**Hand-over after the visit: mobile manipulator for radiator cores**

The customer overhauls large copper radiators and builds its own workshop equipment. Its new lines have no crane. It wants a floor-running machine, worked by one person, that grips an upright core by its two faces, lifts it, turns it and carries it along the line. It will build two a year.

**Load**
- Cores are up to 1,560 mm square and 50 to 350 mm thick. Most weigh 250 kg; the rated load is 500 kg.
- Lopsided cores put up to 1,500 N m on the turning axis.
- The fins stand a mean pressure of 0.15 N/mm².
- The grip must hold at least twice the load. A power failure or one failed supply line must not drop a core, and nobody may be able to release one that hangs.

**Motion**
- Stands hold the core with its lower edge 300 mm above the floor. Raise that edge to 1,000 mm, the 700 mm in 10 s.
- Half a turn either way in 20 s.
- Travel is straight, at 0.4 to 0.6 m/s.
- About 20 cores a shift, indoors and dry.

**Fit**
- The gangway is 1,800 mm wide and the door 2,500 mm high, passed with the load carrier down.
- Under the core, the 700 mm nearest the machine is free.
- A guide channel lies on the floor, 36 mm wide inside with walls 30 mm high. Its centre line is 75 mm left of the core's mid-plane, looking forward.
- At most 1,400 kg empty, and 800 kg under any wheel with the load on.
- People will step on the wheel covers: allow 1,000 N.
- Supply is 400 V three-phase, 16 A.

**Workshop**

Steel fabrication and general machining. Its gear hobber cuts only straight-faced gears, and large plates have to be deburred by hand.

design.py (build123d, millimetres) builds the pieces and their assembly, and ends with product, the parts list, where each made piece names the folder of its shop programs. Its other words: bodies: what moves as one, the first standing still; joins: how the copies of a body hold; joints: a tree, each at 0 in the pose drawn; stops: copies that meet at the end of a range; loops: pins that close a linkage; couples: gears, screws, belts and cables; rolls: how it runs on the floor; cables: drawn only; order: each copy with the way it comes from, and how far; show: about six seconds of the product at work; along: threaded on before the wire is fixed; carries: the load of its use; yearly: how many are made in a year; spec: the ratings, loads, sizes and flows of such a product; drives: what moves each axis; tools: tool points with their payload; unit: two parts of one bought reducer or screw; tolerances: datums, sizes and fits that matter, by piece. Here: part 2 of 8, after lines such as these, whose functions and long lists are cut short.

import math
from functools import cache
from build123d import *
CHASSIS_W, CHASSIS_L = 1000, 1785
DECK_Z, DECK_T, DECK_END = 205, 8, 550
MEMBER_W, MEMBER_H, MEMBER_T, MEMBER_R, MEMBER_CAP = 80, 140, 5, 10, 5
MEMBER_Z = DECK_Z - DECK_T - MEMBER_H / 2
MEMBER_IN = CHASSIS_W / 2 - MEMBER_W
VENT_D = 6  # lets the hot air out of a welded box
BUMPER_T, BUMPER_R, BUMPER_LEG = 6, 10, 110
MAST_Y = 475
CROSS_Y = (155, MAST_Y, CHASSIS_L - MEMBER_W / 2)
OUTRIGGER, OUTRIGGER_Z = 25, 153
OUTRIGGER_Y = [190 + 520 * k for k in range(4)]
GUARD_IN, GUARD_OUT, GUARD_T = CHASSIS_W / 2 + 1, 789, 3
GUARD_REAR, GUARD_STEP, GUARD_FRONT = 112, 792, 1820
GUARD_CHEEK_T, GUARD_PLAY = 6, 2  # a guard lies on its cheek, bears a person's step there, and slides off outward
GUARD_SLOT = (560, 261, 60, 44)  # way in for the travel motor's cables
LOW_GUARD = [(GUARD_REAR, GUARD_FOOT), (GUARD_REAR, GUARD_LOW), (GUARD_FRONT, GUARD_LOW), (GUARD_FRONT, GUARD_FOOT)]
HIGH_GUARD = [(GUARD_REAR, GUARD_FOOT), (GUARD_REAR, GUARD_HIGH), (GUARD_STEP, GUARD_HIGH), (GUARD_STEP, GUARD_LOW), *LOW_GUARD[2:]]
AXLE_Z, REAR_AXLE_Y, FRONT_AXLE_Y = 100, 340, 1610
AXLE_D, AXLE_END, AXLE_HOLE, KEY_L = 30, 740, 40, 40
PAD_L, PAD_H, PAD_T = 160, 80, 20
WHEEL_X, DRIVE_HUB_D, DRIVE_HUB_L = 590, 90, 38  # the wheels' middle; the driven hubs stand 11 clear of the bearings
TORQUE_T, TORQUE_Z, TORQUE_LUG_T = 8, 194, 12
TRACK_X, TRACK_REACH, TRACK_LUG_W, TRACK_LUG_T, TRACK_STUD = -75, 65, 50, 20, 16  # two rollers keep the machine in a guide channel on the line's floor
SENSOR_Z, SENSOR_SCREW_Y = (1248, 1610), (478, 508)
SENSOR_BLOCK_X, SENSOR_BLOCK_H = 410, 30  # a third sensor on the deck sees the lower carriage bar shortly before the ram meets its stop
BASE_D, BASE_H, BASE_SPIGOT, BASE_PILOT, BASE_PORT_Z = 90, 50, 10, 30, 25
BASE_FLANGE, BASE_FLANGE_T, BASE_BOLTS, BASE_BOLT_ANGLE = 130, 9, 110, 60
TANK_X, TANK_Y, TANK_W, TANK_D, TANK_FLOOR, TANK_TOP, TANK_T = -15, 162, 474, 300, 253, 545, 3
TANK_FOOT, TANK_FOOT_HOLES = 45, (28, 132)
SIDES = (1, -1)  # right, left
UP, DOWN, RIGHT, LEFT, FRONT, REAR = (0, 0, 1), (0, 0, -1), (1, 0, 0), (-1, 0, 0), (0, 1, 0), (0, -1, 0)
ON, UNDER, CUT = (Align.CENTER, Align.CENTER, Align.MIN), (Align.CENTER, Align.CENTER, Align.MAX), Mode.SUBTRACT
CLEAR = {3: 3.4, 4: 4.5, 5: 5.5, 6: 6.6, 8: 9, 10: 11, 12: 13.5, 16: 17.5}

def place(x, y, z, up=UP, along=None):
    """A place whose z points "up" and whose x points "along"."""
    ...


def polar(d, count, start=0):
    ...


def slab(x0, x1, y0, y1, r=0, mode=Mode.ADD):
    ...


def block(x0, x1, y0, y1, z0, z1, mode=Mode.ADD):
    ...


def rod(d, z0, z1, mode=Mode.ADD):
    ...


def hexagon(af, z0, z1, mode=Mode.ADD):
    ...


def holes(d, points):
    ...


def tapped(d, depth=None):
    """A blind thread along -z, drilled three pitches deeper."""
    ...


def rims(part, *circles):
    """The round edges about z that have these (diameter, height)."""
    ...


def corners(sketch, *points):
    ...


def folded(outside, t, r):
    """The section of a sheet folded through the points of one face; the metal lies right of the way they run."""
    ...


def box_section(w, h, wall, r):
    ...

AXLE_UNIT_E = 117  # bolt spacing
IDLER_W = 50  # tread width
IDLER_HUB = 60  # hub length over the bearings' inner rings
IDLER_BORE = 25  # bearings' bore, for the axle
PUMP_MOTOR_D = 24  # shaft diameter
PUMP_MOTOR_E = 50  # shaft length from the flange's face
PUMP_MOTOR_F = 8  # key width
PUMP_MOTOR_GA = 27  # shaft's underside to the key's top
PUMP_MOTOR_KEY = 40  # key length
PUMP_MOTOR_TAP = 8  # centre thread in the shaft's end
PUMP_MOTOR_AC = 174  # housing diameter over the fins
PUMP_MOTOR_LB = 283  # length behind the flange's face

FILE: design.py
def make_pump_motor_shaft():
    with BuildPart() as shaft:
        with Locations((0, 0, PUMP_MOTOR_E)):
            Cylinder(PUMP_MOTOR_D / 2, PUMP_MOTOR_E + PUMP_MOTOR_LB - 0.1 * PUMP_MOTOR_AC, align=(Align.CENTER, Align.CENTER, Align.MAX))
        chamfer(shaft.edges().group_by(Axis.Z)[-1], PUMP_MOTOR_D * 0.05)
        with Locations((0, PUMP_MOTOR_GA - PUMP_MOTOR_D / 2, PUMP_MOTOR_E / 2)):
            Box(PUMP_MOTOR_F, PUMP_MOTOR_D / 2, PUMP_MOTOR_KEY, align=(Align.CENTER, Align.MAX, Align.CENTER))  # key
        with Locations((0, 0, PUMP_MOTOR_E)):
            Cylinder(PUMP_MOTOR_TAP / 2, 4 * PUMP_MOTOR_TAP, mode=Mode.SUBTRACT)
        rod(PUMP_MOTOR_AC / 2, -PUMP_MOTOR_LB / 2 - 40, 40 - PUMP_MOTOR_LB / 2)  # the cage rotor
        with Locations((0, 0, -PUMP_MOTOR_LB + 0.2 * PUMP_MOTOR_AC)):
            Cylinder(PUMP_MOTOR_AC * 0.1, PUMP_MOTOR_AC * 0.16)  # fan
            with PolarLocations(PUMP_MOTOR_AC * 0.22, 7):
                Box(PUMP_MOTOR_AC * 0.28, 3, PUMP_MOTOR_AC * 0.16)
    return shaft.part


# Parallel key of the axle
AXLE_KEY_B = 8  # width
AXLE_KEY_H = 7  # height
AXLE_KEY_L = 40  # length over the round ends
AXLE_KEY_CHAMFER = 0.3  # chamfer of the long edges


def make_axle_key_key():
    with BuildPart() as key:
        with BuildSketch():
            SlotOverall(AXLE_KEY_L, AXLE_KEY_B)
        extrude(amount=AXLE_KEY_H)
        chamfer(key.faces().sort_by(Axis.Z)[0].edges() + key.faces().sort_by(Axis.Z)[-1].edges(), AXLE_KEY_CHAMFER)
    return key.part


# Parallel key of the worm
WORM_KEY_B = 8  # width
WORM_KEY_H = 7  # height
WORM_KEY_L = 32  # length over the round ends
WORM_KEY_CHAMFER = 0.3  # chamfer of the long edges


def make_worm_key_key():
    with BuildPart() as key:
        with BuildSketch():
            SlotOverall(WORM_KEY_L, WORM_KEY_B)
        extrude(amount=WORM_KEY_H)
        chamfer(key.faces().sort_by(Axis.Z)[0].edges() + key.faces().sort_by(Axis.Z)[-1].edges(), WORM_KEY_CHAMFER)
    return key.part


# Sheave bush
BUSH_BORE = 25  # shaft diameter
BUSH_OD = 28  # housing bore
BUSH_L = 25  # length
BUSH_WALL = 1.5  # wall thickness
BUSH_CH = 1  # length of the 20 degree lead-in outside


def make_bush_bush():
    lead = BUSH_CH * math.tan(math.radians(20))
    with BuildPart() as bush:
        Cylinder(BUSH_OD / 2, BUSH_L, align=(Align.CENTER, Align.CENTER, Align.MIN))
        chamfer(bush.edges().filter_by(GeomType.CIRCLE), BUSH_CH, lead, reference=bush.faces().filter_by(GeomType.CYLINDER)[0])
        Cylinder(BUSH_BORE / 2, 3 * BUSH_L, mode=Mode.SUBTRACT)
        chamfer(bush.edges().filter_by(GeomType.CIRCLE).filter_by(lambda e: abs(e.radius - BUSH_BORE / 2) < 0.01), 0.2 * BUSH_WALL)
        with Locations((0, -BUSH_OD / 2, 0)):
            Box(0.1 + 0.008 * BUSH_OD, BUSH_OD, 3 * BUSH_L, mode=Mode.SUBTRACT)  # the joint
    return bush.part


# Circlip of the 25 mm pins
SHEAVE_CLIP_T = 1.2  # ring thickness
SHEAVE_CLIP_LUG = 4.4  # height of the lugs, across the ring
SHEAVE_CLIP_B = 3  # ring's width opposite the gap
SHEAVE_CLIP_HOLE = 2  # plier holes
SHEAVE_CLIP_WIDE = 4  # width of a lug, along the ring
SHEAVE_CLIP_GROOVE = 23.9  # groove diameter
SHEAVE_CLIP_GAP = 4.2  # gap between the lugs, fitted


def make_sheave_clip_ring():
    inner = SHEAVE_CLIP_GROOVE / 2  # it sits on the groove's floor
    across = SHEAVE_CLIP_GAP / 2 + SHEAVE_CLIP_WIDE / 2  # from the middle to a plier hole
    with BuildPart() as ring:
        with BuildSketch() as flat:
            with Locations((0, 0.2 * SHEAVE_CLIP_B)):
                Circle(inner + 0.8 * SHEAVE_CLIP_B)  # off centre: the ring thins towards its lugs
            with Locations((-across, -0.6 * inner), (across, -0.6 * inner)):
                Rectangle(SHEAVE_CLIP_WIDE, inner + SHEAVE_CLIP_LUG, align=(Align.CENTER, Align.MAX))
            Circle(inner + SHEAVE_CLIP_LUG, mode=Mode.INTERSECT)
            Circle(inner, mode=Mode.SUBTRACT)
            Rectangle(SHEAVE_CLIP_GAP, inner + 2 * SHEAVE_CLIP_LUG, align=(Align.CENTER, Align.MAX), mode=Mode.SUBTRACT)
            fillet(flat.vertices(), 0.15 * SHEAVE_CLIP_B)
            down = math.sqrt((inner + SHEAVE_CLIP_LUG - SHEAVE_CLIP_HOLE) ** 2 - across**2)
            with Locations((-across, -down), (across, -down)):
                Circle(SHEAVE_CLIP_HOLE / 2, mode=Mode.SUBTRACT)  # for the pliers
        extrude(amount=SHEAVE_CLIP_T)
    return ring.part


# Circlip of the roller stubs
STUB_CLIP_T = 1.75  # ring thickness
STUB_CLIP_LUG = 6  # height of the lugs, across the ring
STUB_CLIP_B = 4.4  # ring's width opposite the gap
STUB_CLIP_HOLE = 2.5  # plier holes
STUB_CLIP_WIDE = 5.0  # width of a lug, along the ring
STUB_CLIP_GROOVE = 37.5  # groove diameter
STUB_CLIP_GAP = 5.6  # gap between the lugs, fitted


def make_stub_clip_ring():
    inner = STUB_CLIP_GROOVE / 2  # it sits on the groove's floor
    across = STUB_CLIP_GAP / 2 + STUB_CLIP_WIDE / 2  # from the middle to a plier hole
    with BuildPart() as ring:
        with BuildSketch() as flat:
            with Locations((0, 0.2 * STUB_CLIP_B)):
                Circle(inner + 0.8 * STUB_CLIP_B)  # off centre: the ring thins towards its lugs
            with Locations((-across, -0.6 * inner), (across, -0.6 * inner)):
                Rectangle(STUB_CLIP_WIDE, inner + STUB_CLIP_LUG, align=(Align.CENTER, Align.MAX))
            Circle(inner + STUB_CLIP_LUG, mode=Mode.INTERSECT)
            Circle(inner, mode=Mode.SUBTRACT)
            Rectangle(STUB_CLIP_GAP, inner + 2 * STUB_CLIP_LUG, align=(Align.CENTER, Align.MAX), mode=Mode.SUBTRACT)
            fillet(flat.vertices(), 0.15 * STUB_CLIP_B)
            down = math.sqrt((inner + STUB_CLIP_LUG - STUB_CLIP_HOLE) ** 2 - across**2)
            with Locations((-across, -down), (across, -down)):
                Circle(STUB_CLIP_HOLE / 2, mode=Mode.SUBTRACT)  # for the pliers
        extrude(amount=STUB_CLIP_T)
    return ring.part


# Circlip of the mast rollers
ROLLER_CLIP_T = 2.5  # ring thickness
ROLLER_CLIP_LUG = 8.5  # height of the lugs, across the ring
ROLLER_CLIP_B = 7  # ring's width opposite the gap
ROLLER_CLIP_HOLE = 3  # plier holes
ROLLER_CLIP_GROOVE = 83.5  # groove diameter
ROLLER_CLIP_GAP = 10.0  # gap between the lugs, fitted


def make_roller_clip_ring():
    outer = ROLLER_CLIP_GROOVE / 2  # it presses on the groove's floor
    reach, across = outer - ROLLER_CLIP_LUG + ROLLER_CLIP_HOLE, ROLLER_CLIP_GAP / 2 + ROLLER_CLIP_HOLE  # a plier hole from the middle of the ring, and of the gap
    turn = math.asin(across / reach)
    with BuildPart() as ring:
        with BuildSketch() as flat:
            Circle(outer + ROLLER_CLIP_B)
            with Locations((0, -0.2 * ROLLER_CLIP_B)):
                Circle(outer - 0.8 * ROLLER_CLIP_B, mode=Mode.SUBTRACT)  # off centre: the ring thins towards its lugs
            with Locations(Location((0, 0, 0), (0, 0, math.degrees(turn)))):
                with Locations((-ROLLER_CLIP_GAP / 4, -outer)):
                    Rectangle(2 * ROLLER_CLIP_HOLE + ROLLER_CLIP_GAP / 2, 2 * ROLLER_CLIP_LUG)
            mirror(about=Plane.YZ)
            Circle(outer, mode=Mode.INTERSECT)
            Rectangle(ROLLER_CLIP_GAP, 2 * outer, align=(Align.CENTER, Align.MAX), mode=Mode.SUBTRACT)
            fillet(flat.vertices(), 0.2 * ROLLER_CLIP_B)
            with Locations(*[(side * across, -reach * math.cos(turn)) for side in (-1, 1)]):
                Circle(ROLLER_CLIP_HOLE / 2, mode=Mode.SUBTRACT)  # for the pliers
        extrude(amount=ROLLER_CLIP_T)
    return ring.part


# Circlip of the pad pins
PIN_CLIP_T = 1.2  # ring thickness
PIN_CLIP_LUG = 4  # height of the lugs, across the ring
PIN_CLIP_B = 2.6  # ring's width opposite the gap
PIN_CLIP_HOLE = 2  # plier holes
PIN_CLIP_WIDE = 4  # width of a lug, along the ring
PIN_CLIP_GROOVE = 19  # groove diameter
PIN_CLIP_GAP = 3.6  # gap between the lugs, fitted


def make_pin_clip_ring():
    inner = PIN_CLIP_GROOVE / 2  # it sits on the groove's floor
    across = PIN_CLIP_GAP / 2 + PIN_CLIP_WIDE / 2  # from the middle to a plier hole
    with BuildPart() as ring:
        with BuildSketch() as flat:
            with Locations((0, 0.2 * PIN_CLIP_B)):
                Circle(inner + 0.8 * PIN_CLIP_B)  # off centre: the ring thins towards its lugs
            with Locations((-across, -0.6 * inner), (across, -0.6 * inner)):
                Rectangle(PIN_CLIP_WIDE, inner + PIN_CLIP_LUG, align=(Align.CENTER, Align.MAX))
            Circle(inner + PIN_CLIP_LUG, mode=Mode.INTERSECT)
            Circle(inner, mode=Mode.SUBTRACT)
            Rectangle(PIN_CLIP_GAP, inner + 2 * PIN_CLIP_LUG, align=(Align.CENTER, Align.MAX), mode=Mode.SUBTRACT)
            fillet(flat.vertices(), 0.15 * PIN_CLIP_B)
            down = math.sqrt((inner + PIN_CLIP_LUG - PIN_CLIP_HOLE) ** 2 - across**2)
            with Locations((-across, -down), (across, -down)):
                Circle(PIN_CLIP_HOLE / 2, mode=Mode.SUBTRACT)  # for the pliers
        extrude(amount=PIN_CLIP_T)
    return ring.part


# Slewing ring
SLEW_D = 160  # bore
SLEW_OD = 295  # outer diameter
SLEW_B = 35  # width
SLEW_PITCH = 227.5  # rollers' circle
SLEW_ROLLER = 14.0  # roller diameter, about
SLEW_N = 12  # holes in each ring
SLEW_PCI = 184  # inner ring's holes' circle
SLEW_TH = 10  # inner ring's thread, right through
SLEW_PCO = 270  # outer ring's holes' circle
SLEW_HOLE = 11  # outer ring's screw hole
SLEW_HEAD = 17.5  # counterbore diameter
SLEW_SINK = 10.8  # counterbore depth
SLEW_PORT_L = 8  # depth of the two M6 grease ports


def make_slew_outer_ring():
    p, h, c = SLEW_PITCH / 2, SLEW_ROLLER * 0.707, SLEW_B / 2
    with BuildPart() as ring:
        with BuildSketch(Plane.XZ):
            with BuildLine():  # the V is the rollers' track
                Polyline((p + 0.25, 0), (SLEW_OD / 2, 0), (SLEW_OD / 2, SLEW_B), (p + 0.25, SLEW_B), (p + 0.25, c + h), (p + 0.25 + h, c), (p + 0.25, c - h), close=True)
            make_face()
        revolve(axis=Axis.Z)
        chamfer(ring.edges().filter_by(GeomType.CIRCLE).group_by(SortBy.RADIUS)[-1], SLEW_B * 0.05)
        with Locations((0, 0, SLEW_B)):
            with PolarLocations(SLEW_PCO / 2, SLEW_N):
                CounterBoreHole(SLEW_HOLE / 2, SLEW_HEAD / 2, SLEW_SINK)
        with Locations(*SLEW_PORTS):
            rod(NIPPLE_D, -SLEW_PORT_L, 1, CUT)
            rod(3, p - SLEW_OD / 2, 0, CUT)  # on to the track
    return ring.part


def make_slew_inner_ring():
    p, h, c = SLEW_PITCH / 2, SLEW_ROLLER * 0.707, SLEW_B / 2
    with BuildPart() as ring:
        with BuildSketch(Plane.XZ):
            with BuildLine():
                Polyline((SLEW_D / 2, 0), (p - 0.25, 0), (p - 0.25, c - h), (p, c - h), (p + h, c), (p, c + h), (p - 0.25, c + h), (p - 0.25, SLEW_B), (SLEW_D / 2, SLEW_B), close=True)
            make_face()
        revolve(axis=Axis.Z)
        chamfer(ring.edges().filter_by(GeomType.CIRCLE).group_by(SortBy.RADIUS)[0], SLEW_B * 0.05)
        with PolarLocations(SLEW_PCI / 2, SLEW_N):
            Cylinder(SLEW_TH / 2, 2 * SLEW_B, mode=Mode.SUBTRACT)  # tapped through
    return ring.part


# Taper roller bearing 30306
TAPER_BORE = 30  # bore
TAPER_OD = 72  # outside diameter
TAPER_T = 20.75  # width in all, back to back
TAPER_B = 19  # width of the inner ring
TAPER_CW = 16  # width of the outer ring
TAPER_RI = 1.5  # inner ring: corner radius at the back, smallest
TAPER_RO = 1.5  # outer ring: corner radius at the back, smallest
TAPER_ROLLER = 9.9  # roller diameter, middle
TAPER_N = 14  # rollers
TAPER_ANGLE = 11.677  # outer raceway from the axis
TAPER_LEAN = 9.787  # roller axis from the shaft's axis
TAPER_APEX = -137.152  # height where the cones meet
TAPER_S = 150.015  # from there to the roller's middle


def make_taper_outer_ring():
    slope = math.tan(math.radians(TAPER_ANGLE))
    with BuildPart() as ring:
        Cylinder(TAPER_OD / 2, TAPER_CW, align=(Align.CENTER, Align.CENTER, Align.MIN))
        fillet(ring.edges().filter_by(GeomType.CIRCLE).sort_by(Axis.Z)[0], TAPER_RO)
        Cone(0.04 - TAPER_APEX * slope, 0.04 + (TAPER_CW - TAPER_APEX) * slope, TAPER_CW, align=(Align.CENTER, Align.CENTER, Align.MIN), mode=Mode.SUBTRACT)
    return ring.part


def make_taper_inner_ring():
    half = math.radians(TAPER_ANGLE - TAPER_LEAN)  # the roller's own taper
    slope = math.tan(math.radians(TAPER_LEAN) - half)
    long = 0.68 * TAPER_B
    low, high = TAPER_T - 0.87 * TAPER_B, TAPER_T - 0.19 * TAPER_B  # the raceway lies between two ribs
    r_low, r_high = (low - TAPER_APEX) * slope + 0.05, (high - TAPER_APEX) * slope + 0.05
    cage = (TAPER_BORE + TAPER_OD) / 4 + 0.2 * TAPER_ROLLER
    flare = 0.41 * TAPER_B * math.tan(math.radians(TAPER_LEAN))
    with BuildPart() as ring:
        with Locations((0, 0, (low + high) / 2)):
            Cone(cage - flare, cage + flare, 0.82 * TAPER_B)
            Cone(cage - flare - 0.12 * TAPER_ROLLER, cage + flare - 0.12 * TAPER_ROLLER, 0.82 * TAPER_B, mode=Mode.SUBTRACT)
        with Locations(*[Rot(0, 0, 360 * k / TAPER_N) * Pos(0, 0, TAPER_APEX) * Rot(0, TAPER_LEAN, 0) * Pos(0, 0, TAPER_S) for k in range(TAPER_N)]):
            Cone((TAPER_S - long / 2) * math.tan(half), (TAPER_S + long / 2) * math.tan(half), long)
        with BuildSketch(Plane.XZ):
            Polygon((TAPER_BORE / 2, TAPER_T - TAPER_B), (r_low + 0.12 * TAPER_ROLLER, TAPER_T - TAPER_B), (r_low + 0.12 * TAPER_ROLLER, low), (r_low, low), (r_high, high),
                    (r_high + 0.35 * TAPER_ROLLER, high), (r_high + 0.35 * TAPER_ROLLER, TAPER_T), (TAPER_BORE / 2, TAPER_T), align=None)
        revolve(axis=Axis.Z)
        fillet(ring.edges().filter_by(GeomType.CIRCLE).group_by(Axis.Z)[-1].sort_by(SortBy.RADIUS)[0], TAPER_RI)
    return ring.part


# Lip seal of the worm
WORM_SEAL_D = 30  # shaft diameter
WORM_SEAL_OD = 47  # outer diameter, of the housing's bore
WORM_SEAL_W = 7  # width
WORM_SEAL_DUST = 0  # dust lips: 0 for type A, 1 for type AS


def make_worm_seal_seal():
    r, h, w = WORM_SEAL_D / 2, (WORM_SEAL_OD - WORM_SEAL_D) / 2, WORM_SEAL_W  # h is the room between shaft and housing
    ring = [(0.93, 0), (1, 0.1), (1, 0.9), (0.93, 1), (0.76, 1), (0.72, 0.95), (0.72, 0.28)]
    # the lip touches the shaft at 0.72 of the width: steep (45 deg) on the oil side, shallow (25 deg) on the air side
    lip = [(0.3, 0.28), (0.25, 0.42), (0.3, 0.56), (0.3, 0.76), (0.36, 0.8), (0.36, 0.88), (0.3, 0.95), (0.23, 0.95), (0, 0.72), (0.205, 0.28), (0.22, 0)]
    with BuildPart() as seal:
        with BuildSketch(Plane.XZ):
            with BuildLine():
                Polyline(*[(r + a * h, b * w) for a, b in ring], *[(r + a * w, b * w) for a, b in lip], close=True)
            make_face()
            with Locations((r + 0.34 * w, 0.66 * w)):
                Circle(0.07 * w)  # the garter spring, in its groove, a little to the air side of the edge
            if WORM_SEAL_DUST:
                with BuildLine():
                    Polyline(*[(r + a * w, b * w) for a, b in [(0.25, 0.02), (0.25, 0.2), (0, 0.1), (0, 0.04)]], close=True)
                make_face()
        revolve(axis=Axis.Z)
    return seal.part


# Grip cylinder 50/25 x 200
GRIP_BORE = 50  # bore
GRIP_ROD = 25  # rod diameter
GRIP_CLOSED = 405  # from pin to pin, closed
GRIP_TUBE = 60  # tube's outside diameter
GRIP_PIN = 25  # pin diameter
GRIP_EYE = 50  # eye's outside diameter
GRIP_EYE_W = 30  # width of the eye, along the pin
GRIP_NECK = 29  # from a pin to the shoulder behind it
GRIP_BASE = 22  # thickness of the base
GRIP_PISTON = 40  # length of the piston
GRIP_GLAND = 73  # length of the gland that guides the rod
GRIP_PORT = 16.7  # port thread's outside diameter
GRIP_VALVE = 42  # from the rod side's port to its check valve


def grip_helper(x, way):
    with BuildPart() as end:  # an eye; its pin lies in the plane of the ports
        with Locations((x, 0, 0)):
            Cylinder(GRIP_EYE / 2, GRIP_EYE_W)
            with Locations((way * GRIP_NECK / 2, 0, 0)):
                Box(GRIP_NECK, GRIP_EYE * 0.8, GRIP_EYE_W)
            Cylinder(GRIP_PIN / 2 + 0.1, GRIP_EYE_W, mode=Mode.SUBTRACT)
    return end.part


def make_grip_barrel():
    front = GRIP_CLOSED - GRIP_NECK - 12
    with BuildPart() as barrel:
        with Locations(Location(((GRIP_NECK + front) / 2, 0, 0), (0, 90, 0))):
            Cylinder(GRIP_TUBE / 2, front - GRIP_NECK)
        chamfer(barrel.edges().filter_by(GeomType.CIRCLE), 2)
        with BuildSketch(Plane.YZ.offset(front - 10)):
            Circle(GRIP_TUBE / 2)
            Circle(GRIP_TUBE / 2 - 1, mode=Mode.SUBTRACT)
        extrude(amount=1.5, mode=Mode.SUBTRACT)  # the joint of the screwed gland
        ports, face = (GRIP_NECK + GRIP_BASE + 4, front - GRIP_GLAND), GRIP_TUBE / 2 + 10
        block(ports[1] - GRIP_VALVE - 16, ports[1] + 15, -16, 16, GRIP_TUBE / 4, face)  # the check valve's block, welded to the tube
        with Locations((ports[1] - GRIP_VALVE, 0)):
            hexagon(19, face, face + 10)
        with Locations(place(0, 0, face - 5, RIGHT)):
            rod(8, ports[0], ports[1] - GRIP_VALVE)  # its pilot pipe
        for x in ports:
            with Locations((x, 0, GRIP_TUBE / 4 + 5)):
                Cylinder(GRIP_PORT / 2 + 4, GRIP_TUBE / 2 + 10)
            with Locations((x, 0, GRIP_TUBE / 2 + 4)):
                Cylinder(GRIP_PORT / 2, 12, mode=Mode.SUBTRACT)
        with Locations(Location(((GRIP_NECK + GRIP_BASE + front - GRIP_GLAND) / 2, 0, 0), (0, 90, 0))):
            Cylinder(GRIP_BORE / 2, front - GRIP_GLAND - GRIP_NECK - GRIP_BASE, mode=Mode.SUBTRACT)
        with Locations(Location((front - GRIP_GLAND / 2, 0, 0), (0, 90, 0))):
            Cylinder(GRIP_ROD / 2 + 0.05, GRIP_GLAND + 2, mode=Mode.SUBTRACT)
        add(grip_helper(0, 1))
    return barrel.part


def make_grip_rod():
    tail = GRIP_NECK + GRIP_BASE
    with BuildPart() as rod:
        with Locations(Location((tail + GRIP_PISTON / 2, 0, 0), (0, 90, 0))):
            Cylinder(GRIP_BORE / 2 - 0.05, GRIP_PISTON)
        with Locations(Location(((tail + GRIP_CLOSED - GRIP_NECK + 2) / 2, 0, 0), (0, 90, 0))):
            Cylinder(GRIP_ROD / 2, GRIP_CLOSED - GRIP_NECK + 2 - tail)
        add(grip_helper(GRIP_CLOSED, -1))
    return rod.part


# Grease nipple
NIPPLE_D = 6  # thread, major diameter
NIPPLE_DEEP = 5.5  # length of the thread
NIPPLE_AF = 7  # hexagon, across flats
NIPPLE_BODY = 3  # height of the hexagon
NIPPLE_ANGLE = 0  # the head's lean from the thread's axis
NIPPLE_Z = 3  # height at which the head's axis leaves the thread's
NIPPLE_OUT = 0  # along the head's axis to its foot
NIPPLE_HEAD = 6.5  # diameter of the head's bead, which the coupler grips


def make_nipple_nipple():
    lean = math.radians(NIPPLE_ANGLE)
    along = (math.sin(lean), 0, math.cos(lean))
    with BuildPart() as nipple:
        Cylinder(NIPPLE_D / 2, NIPPLE_DEEP, align=(Align.CENTER, Align.CENTER, Align.MAX))
        chamfer(nipple.edges().group_by(Axis.Z)[0], 0.6)
        with BuildSketch():
            RegularPolygon(NIPPLE_AF / 2, 6, major_radius=False, rotation=30)  # a flat faces +x
        extrude(amount=NIPPLE_BODY)
        with BuildSketch(Plane(origin=(0, 0, NIPPLE_Z), x_dir=(along[2], 0, -along[0]), z_dir=(0, -1, 0))):  # half the head
            f = NIPPLE_OUT
            Polygon((0, 0), (3, 0), (3, f), (2.45, f + 1.4), (2.45, f + 2.8), (NIPPLE_HEAD / 2, f + 3.8), (NIPPLE_HEAD / 2, f + 4.9), (1.6, f + 7.5), (0, f + 7.5), align=None)
        revolve(axis=Axis((0, 0, NIPPLE_Z), along))
        with Locations(Plane(origin=(0, 0, NIPPLE_Z), x_dir=(along[2], 0, -along[0]), z_dir=along).offset(NIPPLE_OUT + 7.5)):
            Cylinder(1, 1, mode=Mode.SUBTRACT)
            with Locations((0, 0, -0.9)):
                Sphere(0.9)  # the ball that closes it
        with Locations((0, 0, -NIPPLE_DEEP)):
            Cylinder(1.25, NIPPLE_DEEP + NIPPLE_Z, align=(Align.CENTER, Align.CENTER, Align.MIN), mode=Mode.SUBTRACT)
    return nipple.part


# Cam lock
LOCK_D = 16  # barrel's thread
LOCK_FLAT = 13.5  # barrel across its two flats
LOCK_L = 25  # barrel length under the head
LOCK_HEAD = 19  # head diameter
LOCK_HEADH = 2  # head height
LOCK_PLUG = 11  # plug diameter
LOCK_AF = 19  # nut across flats
LOCK_NUT = 2.5  # nut thickness
LOCK_DOOR = 2  # door thickness that the nut is drawn for
LOCK_CAM = 25  # cam length from the plug's axis
LOCK_CAMW = 13  # cam width
LOCK_CAMT = 3  # cam thickness
LOCK_RAMP = (4.5, 2.5)  # run and rise of the cam's ramps, which draw the door on to its seal
LOCK_SCREW = 7  # cam screw's head, across flats
LOCK_KEYW = 6.5  # key blade width
LOCK_KEYL = 16  # key blade length in the plug


def make_lock_barrel():
    with BuildPart() as barrel:
        Cylinder(LOCK_D / 2, LOCK_L, align=(Align.CENTER, Align.CENTER, Align.MAX))
        Box(LOCK_D, LOCK_FLAT, 2 * LOCK_L, mode=Mode.INTERSECT)
        Cylinder(LOCK_HEAD / 2, LOCK_HEADH, align=(Align.CENTER, Align.CENTER, Align.MIN))
        chamfer(barrel.edges().group_by(Axis.Z)[-1], 0.4 * LOCK_HEADH)
        Cylinder(LOCK_PLUG / 2 + 0.05, 3 * LOCK_L, mode=Mode.SUBTRACT)
    return barrel.part


def make_lock_plug():
    root = -LOCK_L - 0.2  # the cam's near side
    with BuildPart() as plug:
        with Locations((0, 0, LOCK_HEADH)):
            Cylinder(LOCK_PLUG / 2, LOCK_HEADH + LOCK_L + 0.2, align=(Align.CENTER, Align.CENTER, Align.MAX))
            Box(2.3, LOCK_KEYW + 0.3, 2 * LOCK_KEYL + 1, mode=Mode.SUBTRACT)  # keyway
        with BuildSketch(Plane.XY.offset(root - LOCK_CAMT)):
            Circle(LOCK_CAMW / 2)
            Rectangle(LOCK_CAM, LOCK_CAMW, align=(Align.MIN, Align.CENTER))
        extrude(amount=LOCK_CAMT)
        run, rise = LOCK_RAMP
        ramp = lambda edge, side: [(side * (edge - run), root), (side * edge, root), (side * edge, root - rise)]
        for side in SIDES:
            with BuildSketch(Plane.YZ.offset(LOCK_CAM)):
                Polygon(*ramp(LOCK_CAMW / 2, side), align=None)
            extrude(amount=LOCK_CAM - LOCK_D / 2, dir=LEFT, mode=Mode.SUBTRACT)
        with BuildSketch(Plane.XZ):
            Polygon(*ramp(LOCK_CAM, 1), align=None)
        extrude(amount=LOCK_CAMW, both=True, mode=Mode.SUBTRACT)
        with BuildSketch(Plane.XY.offset(root - 5.5)):
            RegularPolygon(LOCK_SCREW / 2, 6, major_radius=False)
        extrude(amount=5.5 - LOCK_CAMT)  # the cam's screw
    return plug.part


def make_lock_nut():
    with BuildPart() as nut:
        with BuildSketch(Plane.XY.offset(-LOCK_DOOR - LOCK_NUT)):
            RegularPolygon(LOCK_AF / 2, 6, major_radius=False)
            Circle(LOCK_D / 2 + 0.05, mode=Mode.SUBTRACT)
        extrude(amount=LOCK_NUT)
    return nut.part


def make_lock_key():
    with BuildPart() as key:
        with BuildSketch(Plane.YZ):
            with Locations((0, LOCK_HEADH - LOCK_KEYL)):
                Rectangle(LOCK_KEYW, LOCK_KEYL + 8, align=(Align.CENTER, Align.MIN))
            with Locations((0, LOCK_HEADH + 14)):
                Ellipse(11, 12)
            with Locations((0, LOCK_HEADH + 0.3)):
                Rectangle(LOCK_KEYW + 4, 6, align=(Align.CENTER, Align.MIN))
            with Locations((0, LOCK_HEADH + 20.5)):
                Circle(2.5, mode=Mode.SUBTRACT)
            with Locations(*[(LOCK_KEYW / 2 + 0.4, LOCK_HEADH - z) for z in (4, 6.5, 9, 11.5)]):  # cuts for the wafers
                RegularPolygon(1.5, 4, mode=Mode.SUBTRACT)
        extrude(amount=1, both=True)
    return key.part


# P-clip
CLIP_D = 12  # diameter of the cable, pipe or hose that it holds
CLIP_W = 12  # width of the steel band
CLIP_T = 0.8  # thickness of the band
CLIP_LINER = 1.5  # thickness of the rubber under the band
CLIP_BEND = 1.5  # inner radius of the upper leg's bend
CLIP_HOLE = 5.3  # screw hole
CLIP_HX = 13.5  # from the bundle's axis to the screw
CLIP_END = 19.5  # from the bundle's axis to the legs' end
CLIP_RUN = 5.93  # straight rubber on the lower leg
CLIP_ARC = 289  # how far the rubber goes round the loop
CLIP_WIDE = 14.4  # width over the rubber


def make_clip_band():
    r, b = CLIP_D / 2 + CLIP_LINER + CLIP_T / 2, CLIP_BEND + CLIP_T / 2  # to the middle of the band: the loop, the upper leg's bend
    zl, zu = r + CLIP_T / 2, 1.5 * CLIP_T + 0.2
    fall = math.asin((zl - zu - b) / (r + b))
    xb = (r + b) * math.cos(fall)
    deg = math.degrees(fall)
    with BuildPart() as band:
        with BuildLine(Plane.XZ) as path:
            Line((CLIP_END, CLIP_T / 2), (0, CLIP_T / 2))
            CenterArc((0, zl), r, -90, -270 - deg)
            CenterArc((xb, zu + b), b, 180 - deg, 90 + deg)
            Line((xb, zu), (CLIP_END, zu))
        with BuildSketch(Plane(origin=(CLIP_END, 0, CLIP_T / 2), x_dir=(0, 1, 0), z_dir=(-1, 0, 0))):
            Rectangle(CLIP_W, CLIP_T)
        sweep(path=path.line)
        with Locations((CLIP_HX, 0)):
            Cylinder(CLIP_HOLE / 2, 10, mode=Mode.SUBTRACT)
        fillet(band.edges().filter_by(Axis.Z).group_by(Axis.X)[-1], 0.4 * CLIP_W)  # the legs' rounded ends
    return band.part


def make_clip_liner():
    r = CLIP_D / 2 + CLIP_LINER  # the band's inside
    zl = r + CLIP_T
    with BuildPart() as liner:
        with BuildSketch(Plane.YZ) as channel:  # a channel that grips the band's edges
            with Locations((0, (CLIP_T + CLIP_LINER - 0.8) / 2)):
                Rectangle(CLIP_WIDE, CLIP_T + CLIP_LINER + 0.8)
            with Locations((0, CLIP_T / 2)):
                Rectangle(CLIP_W + 0.1, CLIP_T + 0.1, mode=Mode.SUBTRACT)
            with Locations((0, -0.5)):
                Rectangle(CLIP_W - 4, 1.2, mode=Mode.SUBTRACT)
        extrude(amount=CLIP_RUN)
        revolve(channel.sketch, axis=Axis((0, 0, zl), (0, 1, 0)), revolution_arc=CLIP_ARC)
        split(bisect_by=Plane.XY)  # the screw presses the lips flat on the face below
    return liner.part


# Cable gland M20
CORD_D = 20  # entry thread, major diameter
CORD_TL = 9  # length of the entry thread, from the hexagon
CORD_RING = 1  # sealing ring under the hexagon, squeezed
CORD_S = 25  # spanner size of body and dome nut
CORD_H = 27  # height above the panel, tightened
CORD_HEX = 6.5  # top of the body's hexagon above the panel
CORD_NECK = 21.2  # neck inside the dome nut
CORD_SEAL = 17.2  # outside of the seal
CORD_CMAX = 13  # thickest cable
CORD_NS = 26  # spanner size of the locknut
CORD_NT = 6  # thickness of the locknut
CORD_PANEL = 2  # panel between sealing ring and locknut, as drawn


def cord_helper(s, z, h):
    with BuildPart() as hexagon:
        with Locations((0, 0, z)):
            Cylinder(0.578 * s, h, align=(Align.CENTER, Align.CENTER, Align.MIN))
        chamfer(hexagon.faces().sort_by(Axis.Z)[-1].edges(), 0.05 * s)
        with BuildSketch(Plane.XY.offset(z)):
            RegularPolygon(s / 2, 6, major_radius=False)
        extrude(amount=h, mode=Mode.INTERSECT)
    return hexagon.part


def make_cord_body():
    r, top, end = CORD_D / 2, 0.66 * CORD_H, CORD_RING - CORD_TL
    with BuildPart() as body:
        add(cord_helper(CORD_S, CORD_RING, CORD_HEX - CORD_RING))
        with BuildSketch(Plane.XZ):  # entry thread below, neck for the dome nut above
            Polygon((0, end), (r - 0.7, end), (r, end + 0.7), (r, CORD_RING + 0.5), (CORD_NECK / 2, CORD_RING + 0.5), (CORD_NECK / 2, top), (0, top), align=None)
        revolve(axis=Axis.Z)
        with BuildSketch(Plane.XZ):  # cable bore, and the pocket of the seal
            Polygon((0, -CORD_TL - 1), (CORD_CMAX / 2 + 0.4, -CORD_TL - 1), (CORD_CMAX / 2 + 0.4, CORD_HEX), (CORD_SEAL / 2, CORD_HEX), (CORD_SEAL / 2, top + 1), (0, top + 1), align=None)
        revolve(axis=Axis.Z, mode=Mode.SUBTRACT)
    return body.part


def make_cord_seal():
    with BuildPart() as seal:
        with BuildSketch(Plane.XZ):
            Polygon((CORD_CMAX / 2, CORD_HEX), (CORD_SEAL / 2 - 0.05, CORD_HEX), (CORD_SEAL / 2 - 0.05, 0.7 * CORD_H), (CORD_CMAX / 2 + 0.6, 0.93 * CORD_H), (CORD_CMAX / 2, 0.93 * CORD_H), align=None)
        revolve(axis=Axis.Z)
        with BuildSketch():  # the sealing ring under the hexagon
            Circle(CORD_S / 2)
            Circle(CORD_D / 2 + 0.1, mode=Mode.SUBTRACT)
        extrude(amount=CORD_RING)
    return seal.part


def make_cord_dome_nut():
    low, mouth = CORD_HEX + 1, CORD_CMAX / 2 + 0.7
    with BuildPart() as nut:
        add(cord_helper(CORD_S, low, 0.64 * CORD_H - low))
        with BuildSketch(Plane.XZ):  # the rounded dome
            with BuildLine():
                Polyline((0, low), (0.48 * CORD_S, low), (0.48 * CORD_S, 0.7 * CORD_H))
                RadiusArc((0.48 * CORD_S, 0.7 * CORD_H), (mouth + 0.5, CORD_H), -0.42 * CORD_S)
                Polyline((mouth + 0.5, CORD_H), (0, CORD_H), (0, low))
            make_face()
        revolve(axis=Axis.Z)
        with BuildSketch(Plane.XZ):  # thread, then the cone that squeezes the seal
            Polygon((0, low - 1), (CORD_NECK / 2 + 0.05, low - 1), (CORD_NECK / 2 + 0.05, 0.67 * CORD_H), (CORD_SEAL / 2, 0.7 * CORD_H + 0.1), (mouth, 0.93 * CORD_H), (mouth, CORD_H + 1), (0, CORD_H + 1), align=None)
        revolve(axis=Axis.Z, mode=Mode.SUBTRACT)
    return nut.part


def make_cord_locknut():
    with BuildPart() as nut:
        add(cord_helper(CORD_NS, CORD_PANEL, CORD_NT), rotation=(180, 0, 0))
        Cylinder(CORD_D / 2 + 0.05, 4 * CORD_H, mode=Mode.SUBTRACT)
    return nut.part


# Board standoff
STANDOFF_M = 3  # both threads, major diameter
STANDOFF_PITCH = 0.5  # thread pitch
STANDOFF_L = 10  # length of the hexagon, the height that it gives
STANDOFF_STUD = 6  # stud length
STANDOFF_AF = 5.5  # width across flats
STANDOFF_DEPTH = 6  # female thread depth


def make_standoff_standoff():
    up, down = (Align.CENTER, Align.CENTER, Align.MIN), (Align.CENTER, Align.CENTER, Align.MAX)
    with BuildPart() as standoff:
        Cylinder(0.59 * STANDOFF_AF, STANDOFF_L, align=up)
        chamfer(standoff.edges().filter_by(GeomType.CIRCLE), 0.08 * STANDOFF_AF)  # turned ends, which cut the hexagon's corners
        with BuildSketch():
            RegularPolygon(STANDOFF_AF / 2, 6, major_radius=False, rotation=30)
        extrude(amount=STANDOFF_L, mode=Mode.INTERSECT)
        with Locations((0, 0, STANDOFF_L)):
            Cylinder(STANDOFF_M / 2, STANDOFF_DEPTH, align=down, mode=Mode.SUBTRACT)  # female thread, at its major diameter
        Cylinder(STANDOFF_M / 2 - 0.65 * STANDOFF_PITCH, 1.5 * STANDOFF_PITCH, align=down)  # undercut
        with Locations((0, 0, -1.5 * STANDOFF_PITCH)):
            Cylinder(STANDOFF_M / 2, STANDOFF_STUD - 1.5 * STANDOFF_PITCH, align=down)  # stud
        chamfer(standoff.edges().group_by(Axis.Z)[0], 0.6 * STANDOFF_PITCH)
    return standoff.part


# Push button
BUTTON_BEZEL = 29.5  # bezel diameter
BUTTON_BEZEL_H = 11  # bezel height
BUTTON_THREAD = 22  # barrel thread, major diameter
BUTTON_BUTTON = 22.5  # button diameter
BUTTON_RAISE = 0  # button's top above the bezel
BUTTON_TRAVEL = 4  # button travel
BUTTON_PANEL = 2  # panel thickness for which the nut is drawn
BUTTON_BLOCKS = [-10]  # x of each contact block's middle
BUTTON_BLOCK_L = 40  # contact block length, along y
BUTTON_DEPTH = 52  # depth behind the panel's front


def make_button_barrel():
    with BuildPart() as barrel:
        with Locations((0, 0, BUTTON_BEZEL_H / 2)):
            Cylinder(BUTTON_BEZEL / 2, BUTTON_BEZEL_H)
        chamfer(barrel.edges().sort_by(Axis.Z)[-1], 2.2)
        with Locations((0, 0, -9)):
            Cylinder(BUTTON_THREAD / 2, 18)
        with Locations((0, 0, 1)):
            Cylinder(BUTTON_BUTTON / 2 + 0.15, 20, align=(Align.CENTER, Align.CENTER, Align.MIN), mode=Mode.SUBTRACT)
        with Locations((0, BUTTON_THREAD / 2, -0.8)):
            Box(3, 2.4, 1.6)  # key for the notch in the panel
    return barrel.part


def make_button_button():
    with BuildPart() as button:
        with Locations((0, 0, 1.2 + BUTTON_TRAVEL)):
            Cylinder(BUTTON_BUTTON / 2, BUTTON_BEZEL_H + BUTTON_RAISE - 1.2 - BUTTON_TRAVEL, align=(Align.CENTER, Align.CENTER, Align.MIN))
        fillet(button.edges().sort_by(Axis.Z)[-1], 0.8)
    return button.part


def make_button_nut():
    with BuildPart() as nut:
        with BuildSketch(Plane.XY.offset(-BUTTON_PANEL)):
            Circle(14)
            with PolarLocations(14, 12):
                Circle(1, mode=Mode.SUBTRACT)  # grips for the ring spanner
            Circle(BUTTON_THREAD / 2 + 0.05, mode=Mode.SUBTRACT)
        extrude(amount=-5)
    return nut.part


def make_button_blocks(places=BUTTON_BLOCKS):
    with BuildPart() as blocks:
        with BuildSketch(Plane.XY.offset(-14)):
            RectangleRounded(30, BUTTON_BLOCK_L, 2)  # collar that clips on the barrel
        extrude(amount=-10)
        with Locations((0, 0, -14)):
            Cylinder(BUTTON_THREAD / 2 + 0.05, 8, mode=Mode.SUBTRACT)
        with Locations(*[(x, 0, -12 - BUTTON_DEPTH / 2) for x in places]):
            Box(9.6, BUTTON_BLOCK_L - 2, BUTTON_DEPTH - 24)
        with Locations(*[(x, s * (BUTTON_BLOCK_L / 2 - 6), -BUTTON_DEPTH) for x in places for s in (-1, 1)]):
            Cylinder(3.3, 8, mode=Mode.SUBTRACT)  # terminal screws
        with Locations(*[(x, s * (BUTTON_BLOCK_L / 2 - 6), -BUTTON_DEPTH + 3) for x in places for s in (-1, 1)]):
            Cylinder(2.8, 2.4)
            Box(6, 0.8, 1.2, align=(Align.CENTER, Align.CENTER, Align.MAX), mode=Mode.SUBTRACT)
    return blocks.part


# Emergency stop
STOP_D = 22  # threaded body in the hole
STOP_COLLAR = 29.5  # collar diameter
STOP_COLLAR_H = 11  # collar height
STOP_HEAD = 40  # mushroom head diameter
STOP_HEAD_H = 19  # head height
STOP_RISE = 39  # head's top above the panel, without a key
STOP_TRAVEL = 5  # travel to the latch
STOP_KEY_D = 0  # lock barrel in the head, 0 for twist release
STOP_PANEL = 2  # panel thickness that it is drawn for
STOP_MAX_PANEL = 5  # thickest panel
STOP_NUT = 29  # fixing ring diameter
STOP_NUT_H = 6  # fixing ring height
STOP_DEEP = 47  # depth behind the panel's front, without solder tabs
STOP_BLOCK_W = 10  # width of one contact block
STOP_BLOCK_L = 38  # length of the contact blocks
STOP_BLOCKS = 2  # contact blocks side by side
STOP_SCREW = 5.5  # head of a terminal screw, turned from behind (0: solder tabs)
STOP_TERM_W = 0  # solder tab's width (0: screw terminals)
STOP_TERM_T = 0  # solder tab's thickness
STOP_TERM_L = 0  # solder tab's length

def make_stop_body():
    with BuildPart() as body:
        Cylinder(STOP_COLLAR / 2, STOP_COLLAR_H, align=(Align.CENTER, Align.CENTER, Align.MIN))
        fillet(body.edges().group_by(Axis.Z)[-1], 1.2)
        Cylinder(STOP_D / 2, STOP_MAX_PANEL + STOP_NUT_H + 2, rotation=(180, 0, 0), align=(Align.CENTER, Align.CENTER, Align.MIN))
        with Locations((0, 0, STOP_COLLAR_H)):
            Cylinder(0.41 * STOP_D + 0.15, 2 * STOP_TRAVEL + 2, mode=Mode.SUBTRACT)  # the head's stem slides here
    return body.part


def make_stop_head():
    with BuildPart() as head:
        with Locations((0, 0, STOP_RISE - STOP_HEAD_H / 2)):
            Cylinder(STOP_HEAD / 2, STOP_HEAD_H)
        fillet(head.edges().group_by(Axis.Z)[-1], 0.5 * STOP_HEAD_H)
        fillet(head.edges().group_by(Axis.Z)[0], 1.5)
        with Locations((0, 0, STOP_COLLAR_H - 0.8)):
            Cylinder(0.41 * STOP_D, STOP_RISE - STOP_COLLAR_H - 2, align=(Align.CENTER, Align.CENTER, Align.MIN))
        if STOP_KEY_D:
            with Locations((0, 0, STOP_RISE - 1)):
                Cylinder(STOP_KEY_D / 2, 5, align=(Align.CENTER, Align.CENTER, Align.MIN))
            with Locations((0, 0, STOP_RISE + 4)):
                Box(2, 0.55 * STOP_KEY_D, 6, mode=Mode.SUBTRACT)  # keyway
        else:
            with BuildSketch(Plane.XY.offset(STOP_RISE)):  # arrows that show the way to turn
                for a in (0, 120, 240):
                    SlotArc(CenterArc((0, 0), 0.19 * STOP_HEAD, a, 60), 0.035 * STOP_HEAD)
                    with Locations(Location((0.19 * STOP_HEAD * math.cos(math.radians(a)), 0.19 * STOP_HEAD * math.sin(math.radians(a)), 0), (0, 0, a + 30))):
                        RegularPolygon(0.07 * STOP_HEAD, 3)
            extrude(amount=-0.7, mode=Mode.SUBTRACT)
    return head.part


def make_stop_nut():
    with BuildPart() as nut:
        with Locations((0, 0, -STOP_PANEL - STOP_NUT_H / 2)):
            Cylinder(STOP_NUT / 2, STOP_NUT_H)
            with PolarLocations(STOP_NUT / 2, 12):
                Cylinder(0.05 * STOP_NUT, STOP_NUT_H, mode=Mode.SUBTRACT)
            Cylinder(STOP_D / 2, STOP_NUT_H, mode=Mode.SUBTRACT)
    return nut.part


def make_stop_contacts():
    top = -STOP_MAX_PANEL - STOP_NUT_H - 2
    with BuildPart() as contacts:
        with Locations((0, 0, top - 3)):
            Box(STOP_COLLAR, STOP_COLLAR, 6)  # coupling on the body's end
        fillet(contacts.edges().filter_by(Axis.Z), 2)
        with Locations((0, 0, (top - 6 - STOP_DEEP) / 2)):
            with GridLocations(STOP_BLOCK_W, 0, STOP_BLOCKS, 1):
                Box(STOP_BLOCK_W - 0.3, STOP_BLOCK_L, STOP_DEEP + top - 6)
        if STOP_SCREW:
            with GridLocations(STOP_BLOCK_W, STOP_BLOCK_L, STOP_BLOCKS, 2):
                with Locations((0, 0, 8 - STOP_DEEP)):
                    Box(4.5, 12, 4.5, mode=Mode.SUBTRACT)  # the wire goes in at the block's end
            with GridLocations(STOP_BLOCK_W, STOP_BLOCK_L - 10, STOP_BLOCKS, 2):
                with Locations((0, 0, -STOP_DEEP)):
                    Cylinder(STOP_SCREW / 2 + 0.5, 6, mode=Mode.SUBTRACT)
                with Locations((0, 0, 2.2 - STOP_DEEP)):
                    Cylinder(STOP_SCREW / 2, 2.4)  # terminal screw, sunk
                with Locations((0, 0, 1 - STOP_DEEP)):
                    Box(STOP_SCREW, 1, 1.6, mode=Mode.SUBTRACT)
        else:
            with Locations((0, 0, -STOP_DEEP - STOP_TERM_L / 2)):
                with GridLocations(STOP_BLOCK_W, STOP_BLOCK_L - 1.6 * STOP_TERM_W, STOP_BLOCKS, 2):
                    Box(STOP_TERM_W, STOP_TERM_T, STOP_TERM_L)
    return contacts.part


# Drain plug
DRAIN_D = 16  # thread's major diameter
DRAIN_PITCH = 1.5  # thread pitch
DRAIN_L = 12  # length under the collar
DRAIN_COLLAR = 21  # collar diameter
DRAIN_C = 3  # collar thickness
DRAIN_S = 17  # hexagon across flats, socket or head
DRAIN_SOCKET = 0  # socket depth, 0 with a hexagon head
DRAIN_HEAD = 6  # hexagon head's height above the collar, 0 with a socket


def make_drain_plug():
    with BuildPart() as plug:
        Cylinder(DRAIN_D / 2, DRAIN_L, align=(Align.CENTER, Align.CENTER, Align.MAX))
        chamfer(plug.edges().group_by(Axis.Z)[0], 0.7 * DRAIN_PITCH)
        with BuildSketch():  # the undercut where the thread runs out
            Circle(DRAIN_D / 2 + 1)
            Circle(DRAIN_D / 2 - 0.8 * DRAIN_PITCH, mode=Mode.SUBTRACT)
        extrude(amount=-1.5 * DRAIN_PITCH, mode=Mode.SUBTRACT)
        Cylinder(DRAIN_COLLAR / 2, DRAIN_C, align=(Align.CENTER, Align.CENTER, Align.MIN))
        chamfer(plug.edges().group_by(Axis.Z)[-1], 0.5)
        if DRAIN_HEAD:
            with BuildPart(mode=Mode.PRIVATE) as head:
                with BuildSketch(Plane.XY.offset(DRAIN_C)):
                    RegularPolygon(DRAIN_S / 2, 6, major_radius=False)
                extrude(amount=DRAIN_HEAD)
                with Locations((0, 0, DRAIN_C)):  # the corners are turned off at 30 degrees
                    Cone(DRAIN_S * 0.475 + 1.732 * DRAIN_HEAD, DRAIN_S * 0.475, DRAIN_HEAD, align=(Align.CENTER, Align.CENTER, Align.MIN), mode=Mode.INTERSECT)
            add(head.part)
        if DRAIN_SOCKET:
            with BuildSketch(Plane.XY.offset(DRAIN_C)):
                RegularPolygon(DRAIN_S / 2, 6, major_radius=False)
            extrude(amount=-DRAIN_SOCKET, mode=Mode.SUBTRACT)
    return plug.part


# Earth stud
EARTH_M = 6  # thread, major diameter
EARTH_PITCH = 1  # thread pitch
EARTH_L = 16  # length from the sheet, flange included
EARTH_FLANGE = 7.5  # flange diameter
EARTH_H = 1  # flange thickness, 0.7 to 1.4


def make_earth_stud():
    up = (Align.CENTER, Align.CENTER, Align.MIN)
    with BuildPart() as stud:
        Cylinder(EARTH_FLANGE / 2, EARTH_H, align=up)
        chamfer(stud.edges().group_by(Axis.Z)[-1], 0.25 * EARTH_H)
        Cylinder(EARTH_M / 2 - 0.33 * EARTH_PITCH, 2, align=up)  # plain neck, where the rolled thread runs out
        with Locations((0, 0, 2)):
            Cylinder(EARTH_M / 2, EARTH_L - 2, align=up)  # the thread, at its major diameter
        chamfer(stud.edges().group_by(Axis.Z)[-1], 0.6 * EARTH_PITCH)
    return stud.part


# Spring washer M6
SPRING_OD = 9.9  # outer diameter, greatest
SPRING_S = 1.6  # thickness, pressed flat
SPRING_B = 1.6  # width of the section


def make_spring_washer():
    with BuildPart() as washer:
        Cylinder(SPRING_OD / 2, SPRING_S, align=(Align.CENTER, Align.CENTER, Align.MIN))
        Cylinder(SPRING_OD / 2 - SPRING_B, 3 * SPRING_S, mode=Mode.SUBTRACT)
        with Locations(Location((SPRING_OD / 2, 0, SPRING_S / 2), (30, 0, 0))):  # the slanting split
            Box(SPRING_OD / 2, 0.12 * SPRING_B + 0.1, 4 * SPRING_S, mode=Mode.SUBTRACT)
    return washer.part


# Earth lug
TAG_HOLE = 6.4  # hole in the palm
TAG_B = 10  # palm width
TAG_T = 1.7  # palm thickness
TAG_L = 23  # length overall
TAG_TUBE = 5.5  # tube diameter
TAG_INNER = 3.8  # tube bore
TAG_BARREL = 8  # tube length for the crimp


def make_tag_lug():
    end = TAG_L - TAG_B / 2
    with BuildPart() as lug:
        with BuildSketch():
            Circle(TAG_B / 2)
            with Locations((TAG_B / 4, 0)):
                Rectangle(TAG_B / 2 + 0.2, TAG_B)
            Circle(TAG_HOLE / 2, mode=Mode.SUBTRACT)
        extrude(amount=TAG_T)
        with BuildSketch(Plane.YZ.offset(TAG_B / 2)):  # the flat palm opens into the tube
            with Locations((0, TAG_T / 2)):
                RectangleRounded(TAG_B, TAG_T, 0.2 * TAG_T)
        with BuildSketch(Plane.YZ.offset(end - TAG_BARREL)):
            with Locations((0, TAG_TUBE / 2)):
                RectangleRounded(TAG_TUBE, TAG_TUBE, TAG_TUBE / 2 - 0.02)  # as good as round
        loft()
        with BuildSketch(Plane.YZ.offset(end - TAG_BARREL)):
            with Locations((0, TAG_TUBE / 2)):
                Circle(TAG_TUBE / 2)
        extrude(amount=TAG_BARREL)
        with BuildSketch(Plane.YZ.offset(end)):
            with Locations((0, TAG_TUBE / 2)):
                Circle(TAG_INNER / 2)
        extrude(amount=-TAG_BARREL, mode=Mode.SUBTRACT)
        with Locations((end - TAG_BARREL + 1.3, 0, TAG_TUBE)):
            Cylinder(0.8, TAG_TUBE, mode=Mode.SUBTRACT)  # to see that the wire is home
    return lug.part


# Split pin of the chain pins, opened
COTTER_D = 1.35  # diameter over both legs
COTTER_L = 12  # length from the eye's foot to the end of the short leg
COTTER_C = 2.7  # width of the eye
COTTER_B = 3.2  # height of the eye
COTTER_A = 2.5  # the long leg beyond the short one
COTTER_PIN = 6  # diameter of the pin or bolt that it goes through
COTTER_OPEN = 60  # angle by which each leg is bent


def make_cotter_pin():
    gap = 0.01 * COTTER_D  # half the play between the legs
    r = (COTTER_C - COTTER_D) / 2 + gap  # inside of the eye
    h = COTTER_B - COTTER_C / 2  # its centre
    r_foot = (h * h + gap * gap - r * r) / (2 * (r - gap))
    x, z = (r_foot + gap) * r / (r_foot + r), r_foot * h / (r_foot + r)
    with BuildPart() as pin:
        for side, length in ((1, COTTER_L + COTTER_A), (-1, COTTER_L)):
            with BuildSketch() as section:  # half-round wire, the flat inside
                Circle(COTTER_D / 2)
                with Locations((side * (gap - COTTER_D), 0)):
                    Rectangle(2 * COTTER_D, 2 * COTTER_D, mode=Mode.SUBTRACT)
            bend, turn = COTTER_D, math.radians(COTTER_OPEN)
            x_bent, z_bent = side * (gap + bend - bend * math.cos(turn)), -COTTER_PIN - bend * math.sin(turn)
            tail = length - COTTER_PIN - bend * turn
            with BuildLine(Plane.XZ) as leg:
                Line((side * gap, 0), (side * gap, -COTTER_PIN))
                TangentArc((side * gap, -COTTER_PIN), (x_bent, z_bent), tangent=(0, -1))
                Line((x_bent, z_bent), (x_bent + side * tail * math.sin(turn), z_bent - tail * math.cos(turn)))
            sweep(section.sketch, path=leg.line)
        with BuildLine(Plane.XZ) as eye_line:
            foot = TangentArc((-gap, 0), (-x, z), tangent=(0, 1))
            eye = TangentArc((-x, z), (x, z), tangent=foot % 1)
            TangentArc((x, z), (gap, 0), tangent=eye % 1)
        sweep(section.sketch, path=eye_line.line)
    return pin.part


# ---------------------------------------------------------------- chassis


def make_side_member():
    with BuildPart() as member:
        extrude(box_section(MEMBER_W, MEMBER_H, MEMBER_T, MEMBER_R), amount=CHASSIS_L - BUMPER_LEG)
        with Locations(*[place(0, MEMBER_Z - AXLE_Z, y - BUMPER_LEG, RIGHT) for y in (REAR_AXLE_Y, FRONT_AXLE_Y)]):
            Cylinder(AXLE_HOLE / 2, MEMBER_W, mode=CUT)
    return member.part


def vented_member(length):
    with BuildPart() as member:
        extrude(box_section(MEMBER_W, MEMBER_H, MEMBER_T, MEMBER_R), amount=length)
        with Locations(place(0, MEMBER_H / 2, length / 2, FRONT)):
            rod(VENT_D, -MEMBER_T, 0, CUT)
    return member.part


def make_cross_member():
    return vented_member(2 * MEMBER_IN)


def make_centre_member():
    return vented_member(CROSS_Y[2] - CROSS_Y[1] - MEMBER_W)


def make_member_cap():
    with BuildPart() as cap:
        with BuildSketch():
            RectangleRounded(MEMBER_W, MEMBER_H, MEMBER_R)
        extrude(amount=MEMBER_CAP)
    return cap.part


def make_bumper():
    x = CHASSIS_W / 2
    with BuildPart() as bumper:
        extrude(folded([(x, BUMPER_LEG), (x, 0), (-x, 0), (-x, BUMPER_LEG)], BUMPER_T, BUMPER_R), amount=MEMBER_H + DECK_T, dir=UP)
    return bumper.part


TANK_BOLTS = [(TANK_X + a * (TANK_W / 2 - TANK_FOOT_HOLES[0]), TANK_Y + b * TANK_FOOT_HOLES[1]) for a in (-1, 1) for b in (-1, 1)]
BASE_SCREWS = polar(BASE_BOLTS, 2, BASE_BOLT_ANGLE)


def make_deck():
    x = CHASSIS_W / 2 - BUMPER_T
    with BuildPart() as deck:
        with BuildSketch():
            slab(-x, x, BUMPER_T, DECK_END, BUMPER_R + 1)
            holes(BASE_PILOT + 0.5, [(0, MAST_Y)])
            holes(8, TANK_BOLTS + [(x, MAST_Y + y) for x, y in BASE_SCREWS])  # M8
        extrude(amount=DECK_T)
    return deck.part


OUTRIGGER_L = GUARD_OUT - GUARD_T - CHASSIS_W / 2


def make_outrigger():
    with BuildPart() as bar:
        Box(OUTRIGGER, OUTRIGGER, OUTRIGGER_L, align=ON)
        with Locations((0, 0, OUTRIGGER_L)):
            tapped(8)
    return bar.part


def make_bearing_pad():
    with BuildPart() as pad:
        with BuildSketch():
            RectangleRounded(PAD_L, PAD_H, 10)
            holes(AXLE_D + 16, [(0, 0)])
            holes(14, polar(AXLE_UNIT_E, 2))  # M14, for a UCFL206
        extrude(amount=PAD_T)
    return pad.part


IDLER_X = WHEEL_X - IDLER_HUB / 2
STUB_AXLE_NECK = IDLER_X - MEMBER_IN
STUB_AXLE_L = STUB_AXLE_NECK + IDLER_HUB - 0.5


def make_stub_axle():
    with BuildPart() as axle:
        rod(AXLE_HOLE - 0.2, 0, STUB_AXLE_NECK - 8)
        rod(IDLER_BORE + 7, 0, STUB_AXLE_NECK)  # bears on the inner ring only
        rod(IDLER_BORE - 0.03, 0, STUB_AXLE_L)
        chamfer(rims(axle, (AXLE_HOLE - 0.2, 0), (IDLER_BORE, STUB_AXLE_L)), 1)
        with Locations((0, 0, STUB_AXLE_L)):
            tapped(10)
    return axle.part


def make_sensor_block():
    """It carries the lowest height sensor, whose underside lies on z = 0."""
    length, width, _ = SENSOR_SIZE
    with BuildPart() as stand:
        block(SENSOR_REAR, SENSOR_REAR + length, -width / 2, width / 2, -SENSOR_BLOCK_H, 0)
        with Locations(*[(y, 0) for y in SENSOR_SCREW_Y]):
            tapped(5, 12)
    return stand.part


def make_torque_lug():
    with BuildPart() as lug:
        with BuildSketch():
            slab(-OUTRIGGER / 2, OUTRIGGER / 2, OUTRIGGER_Z + OUTRIGGER / 2 - TORQUE_Z, 15)
            holes(10, [(0, 0)])  # M10
        extrude(amount=TORQUE_LUG_T)
    return lug.part


def make_guide_lug():
    """It is welded under a cross member, and carries a guide roller beside it."""
    with BuildPart() as lug:
        with BuildSketch():
            slab(-TRACK_LUG_W / 2, TRACK_LUG_W / 2, -TRACK_REACH - MEMBER_W / 2 + MEMBER_R, TRACK_LUG_W / 2, 10)
            holes(TRACK_STUD, [(0, 0)])
        extrude(amount=TRACK_LUG_T)
    return lug.part


# ---------------------------------------------------------------- guards and running gear


def guard_top(outline):
    with BuildPart() as top:
        extrude(folded(outline, GUARD_T, GUARD_T), amount=GUARD_OUT - GUARD_T - GUARD_IN, dir=UP)
    return top.part


def guard_side(outline):
    with BuildPart() as side:
        with BuildSketch() as face:
            Polygon(*outline[::-1], align=None)
            fillet(corners(face, *outline[1:-1]), 2 * GUARD_T)
            holes(CLEAR[8], [(y, OUTRIGGER_Z) for y in OUTRIGGER_Y])
        extrude(amount=GUARD_T)
    return side.part


def make_low_guard_top():
    return guard_top(LOW_GUARD)


def make_high_guard_top():
    return guard_top(HIGH_GUARD)


def make_low_guard_side():
    return guard_side(LOW_GUARD)


def make_high_guard_side():
    return guard_side(HIGH_GUARD)


def guard_cheek(outline, *slots):
    """It stands on the outriggers and fills the guard's inner side."""
    foot, shifts = OUTRIGGER_Z + OUTRIGGER / 2, [(GUARD_T + GUARD_PLAY) * (1 if y == GUARD_REAR else -1) for y, _ in outline]
    edge = [(y + shift, max(z - GUARD_T, foot)) for (y, z), shift in zip(outline, shifts)]
    with BuildPart() as cheek:
        with BuildSketch() as face:
            Polygon(*edge[::-1], align=None)
            fillet(corners(face, *edge[1:-1]), GUARD_T + 2)
            for y, z, length, width in slots:
                with Locations((y, z)):
                    SlotOverall(length, width, mode=CUT)
        extrude(amount=GUARD_CHEEK_T)
    return cheek.part


def make_low_guard_cheek():
    return guard_cheek(LOW_GUARD)


def make_high_guard_cheek():
    return guard_cheek(HIGH_GUARD, GUARD_SLOT)


# The left end washer is a keeper on the axle's own end, and the right one pinches the gearbox's sleeve to the pinned collar: neither screw loads a bearing
AXLE_SPAN = (-WHEEL_X - IDLER_W / 2, AXLE_END - 0.5)
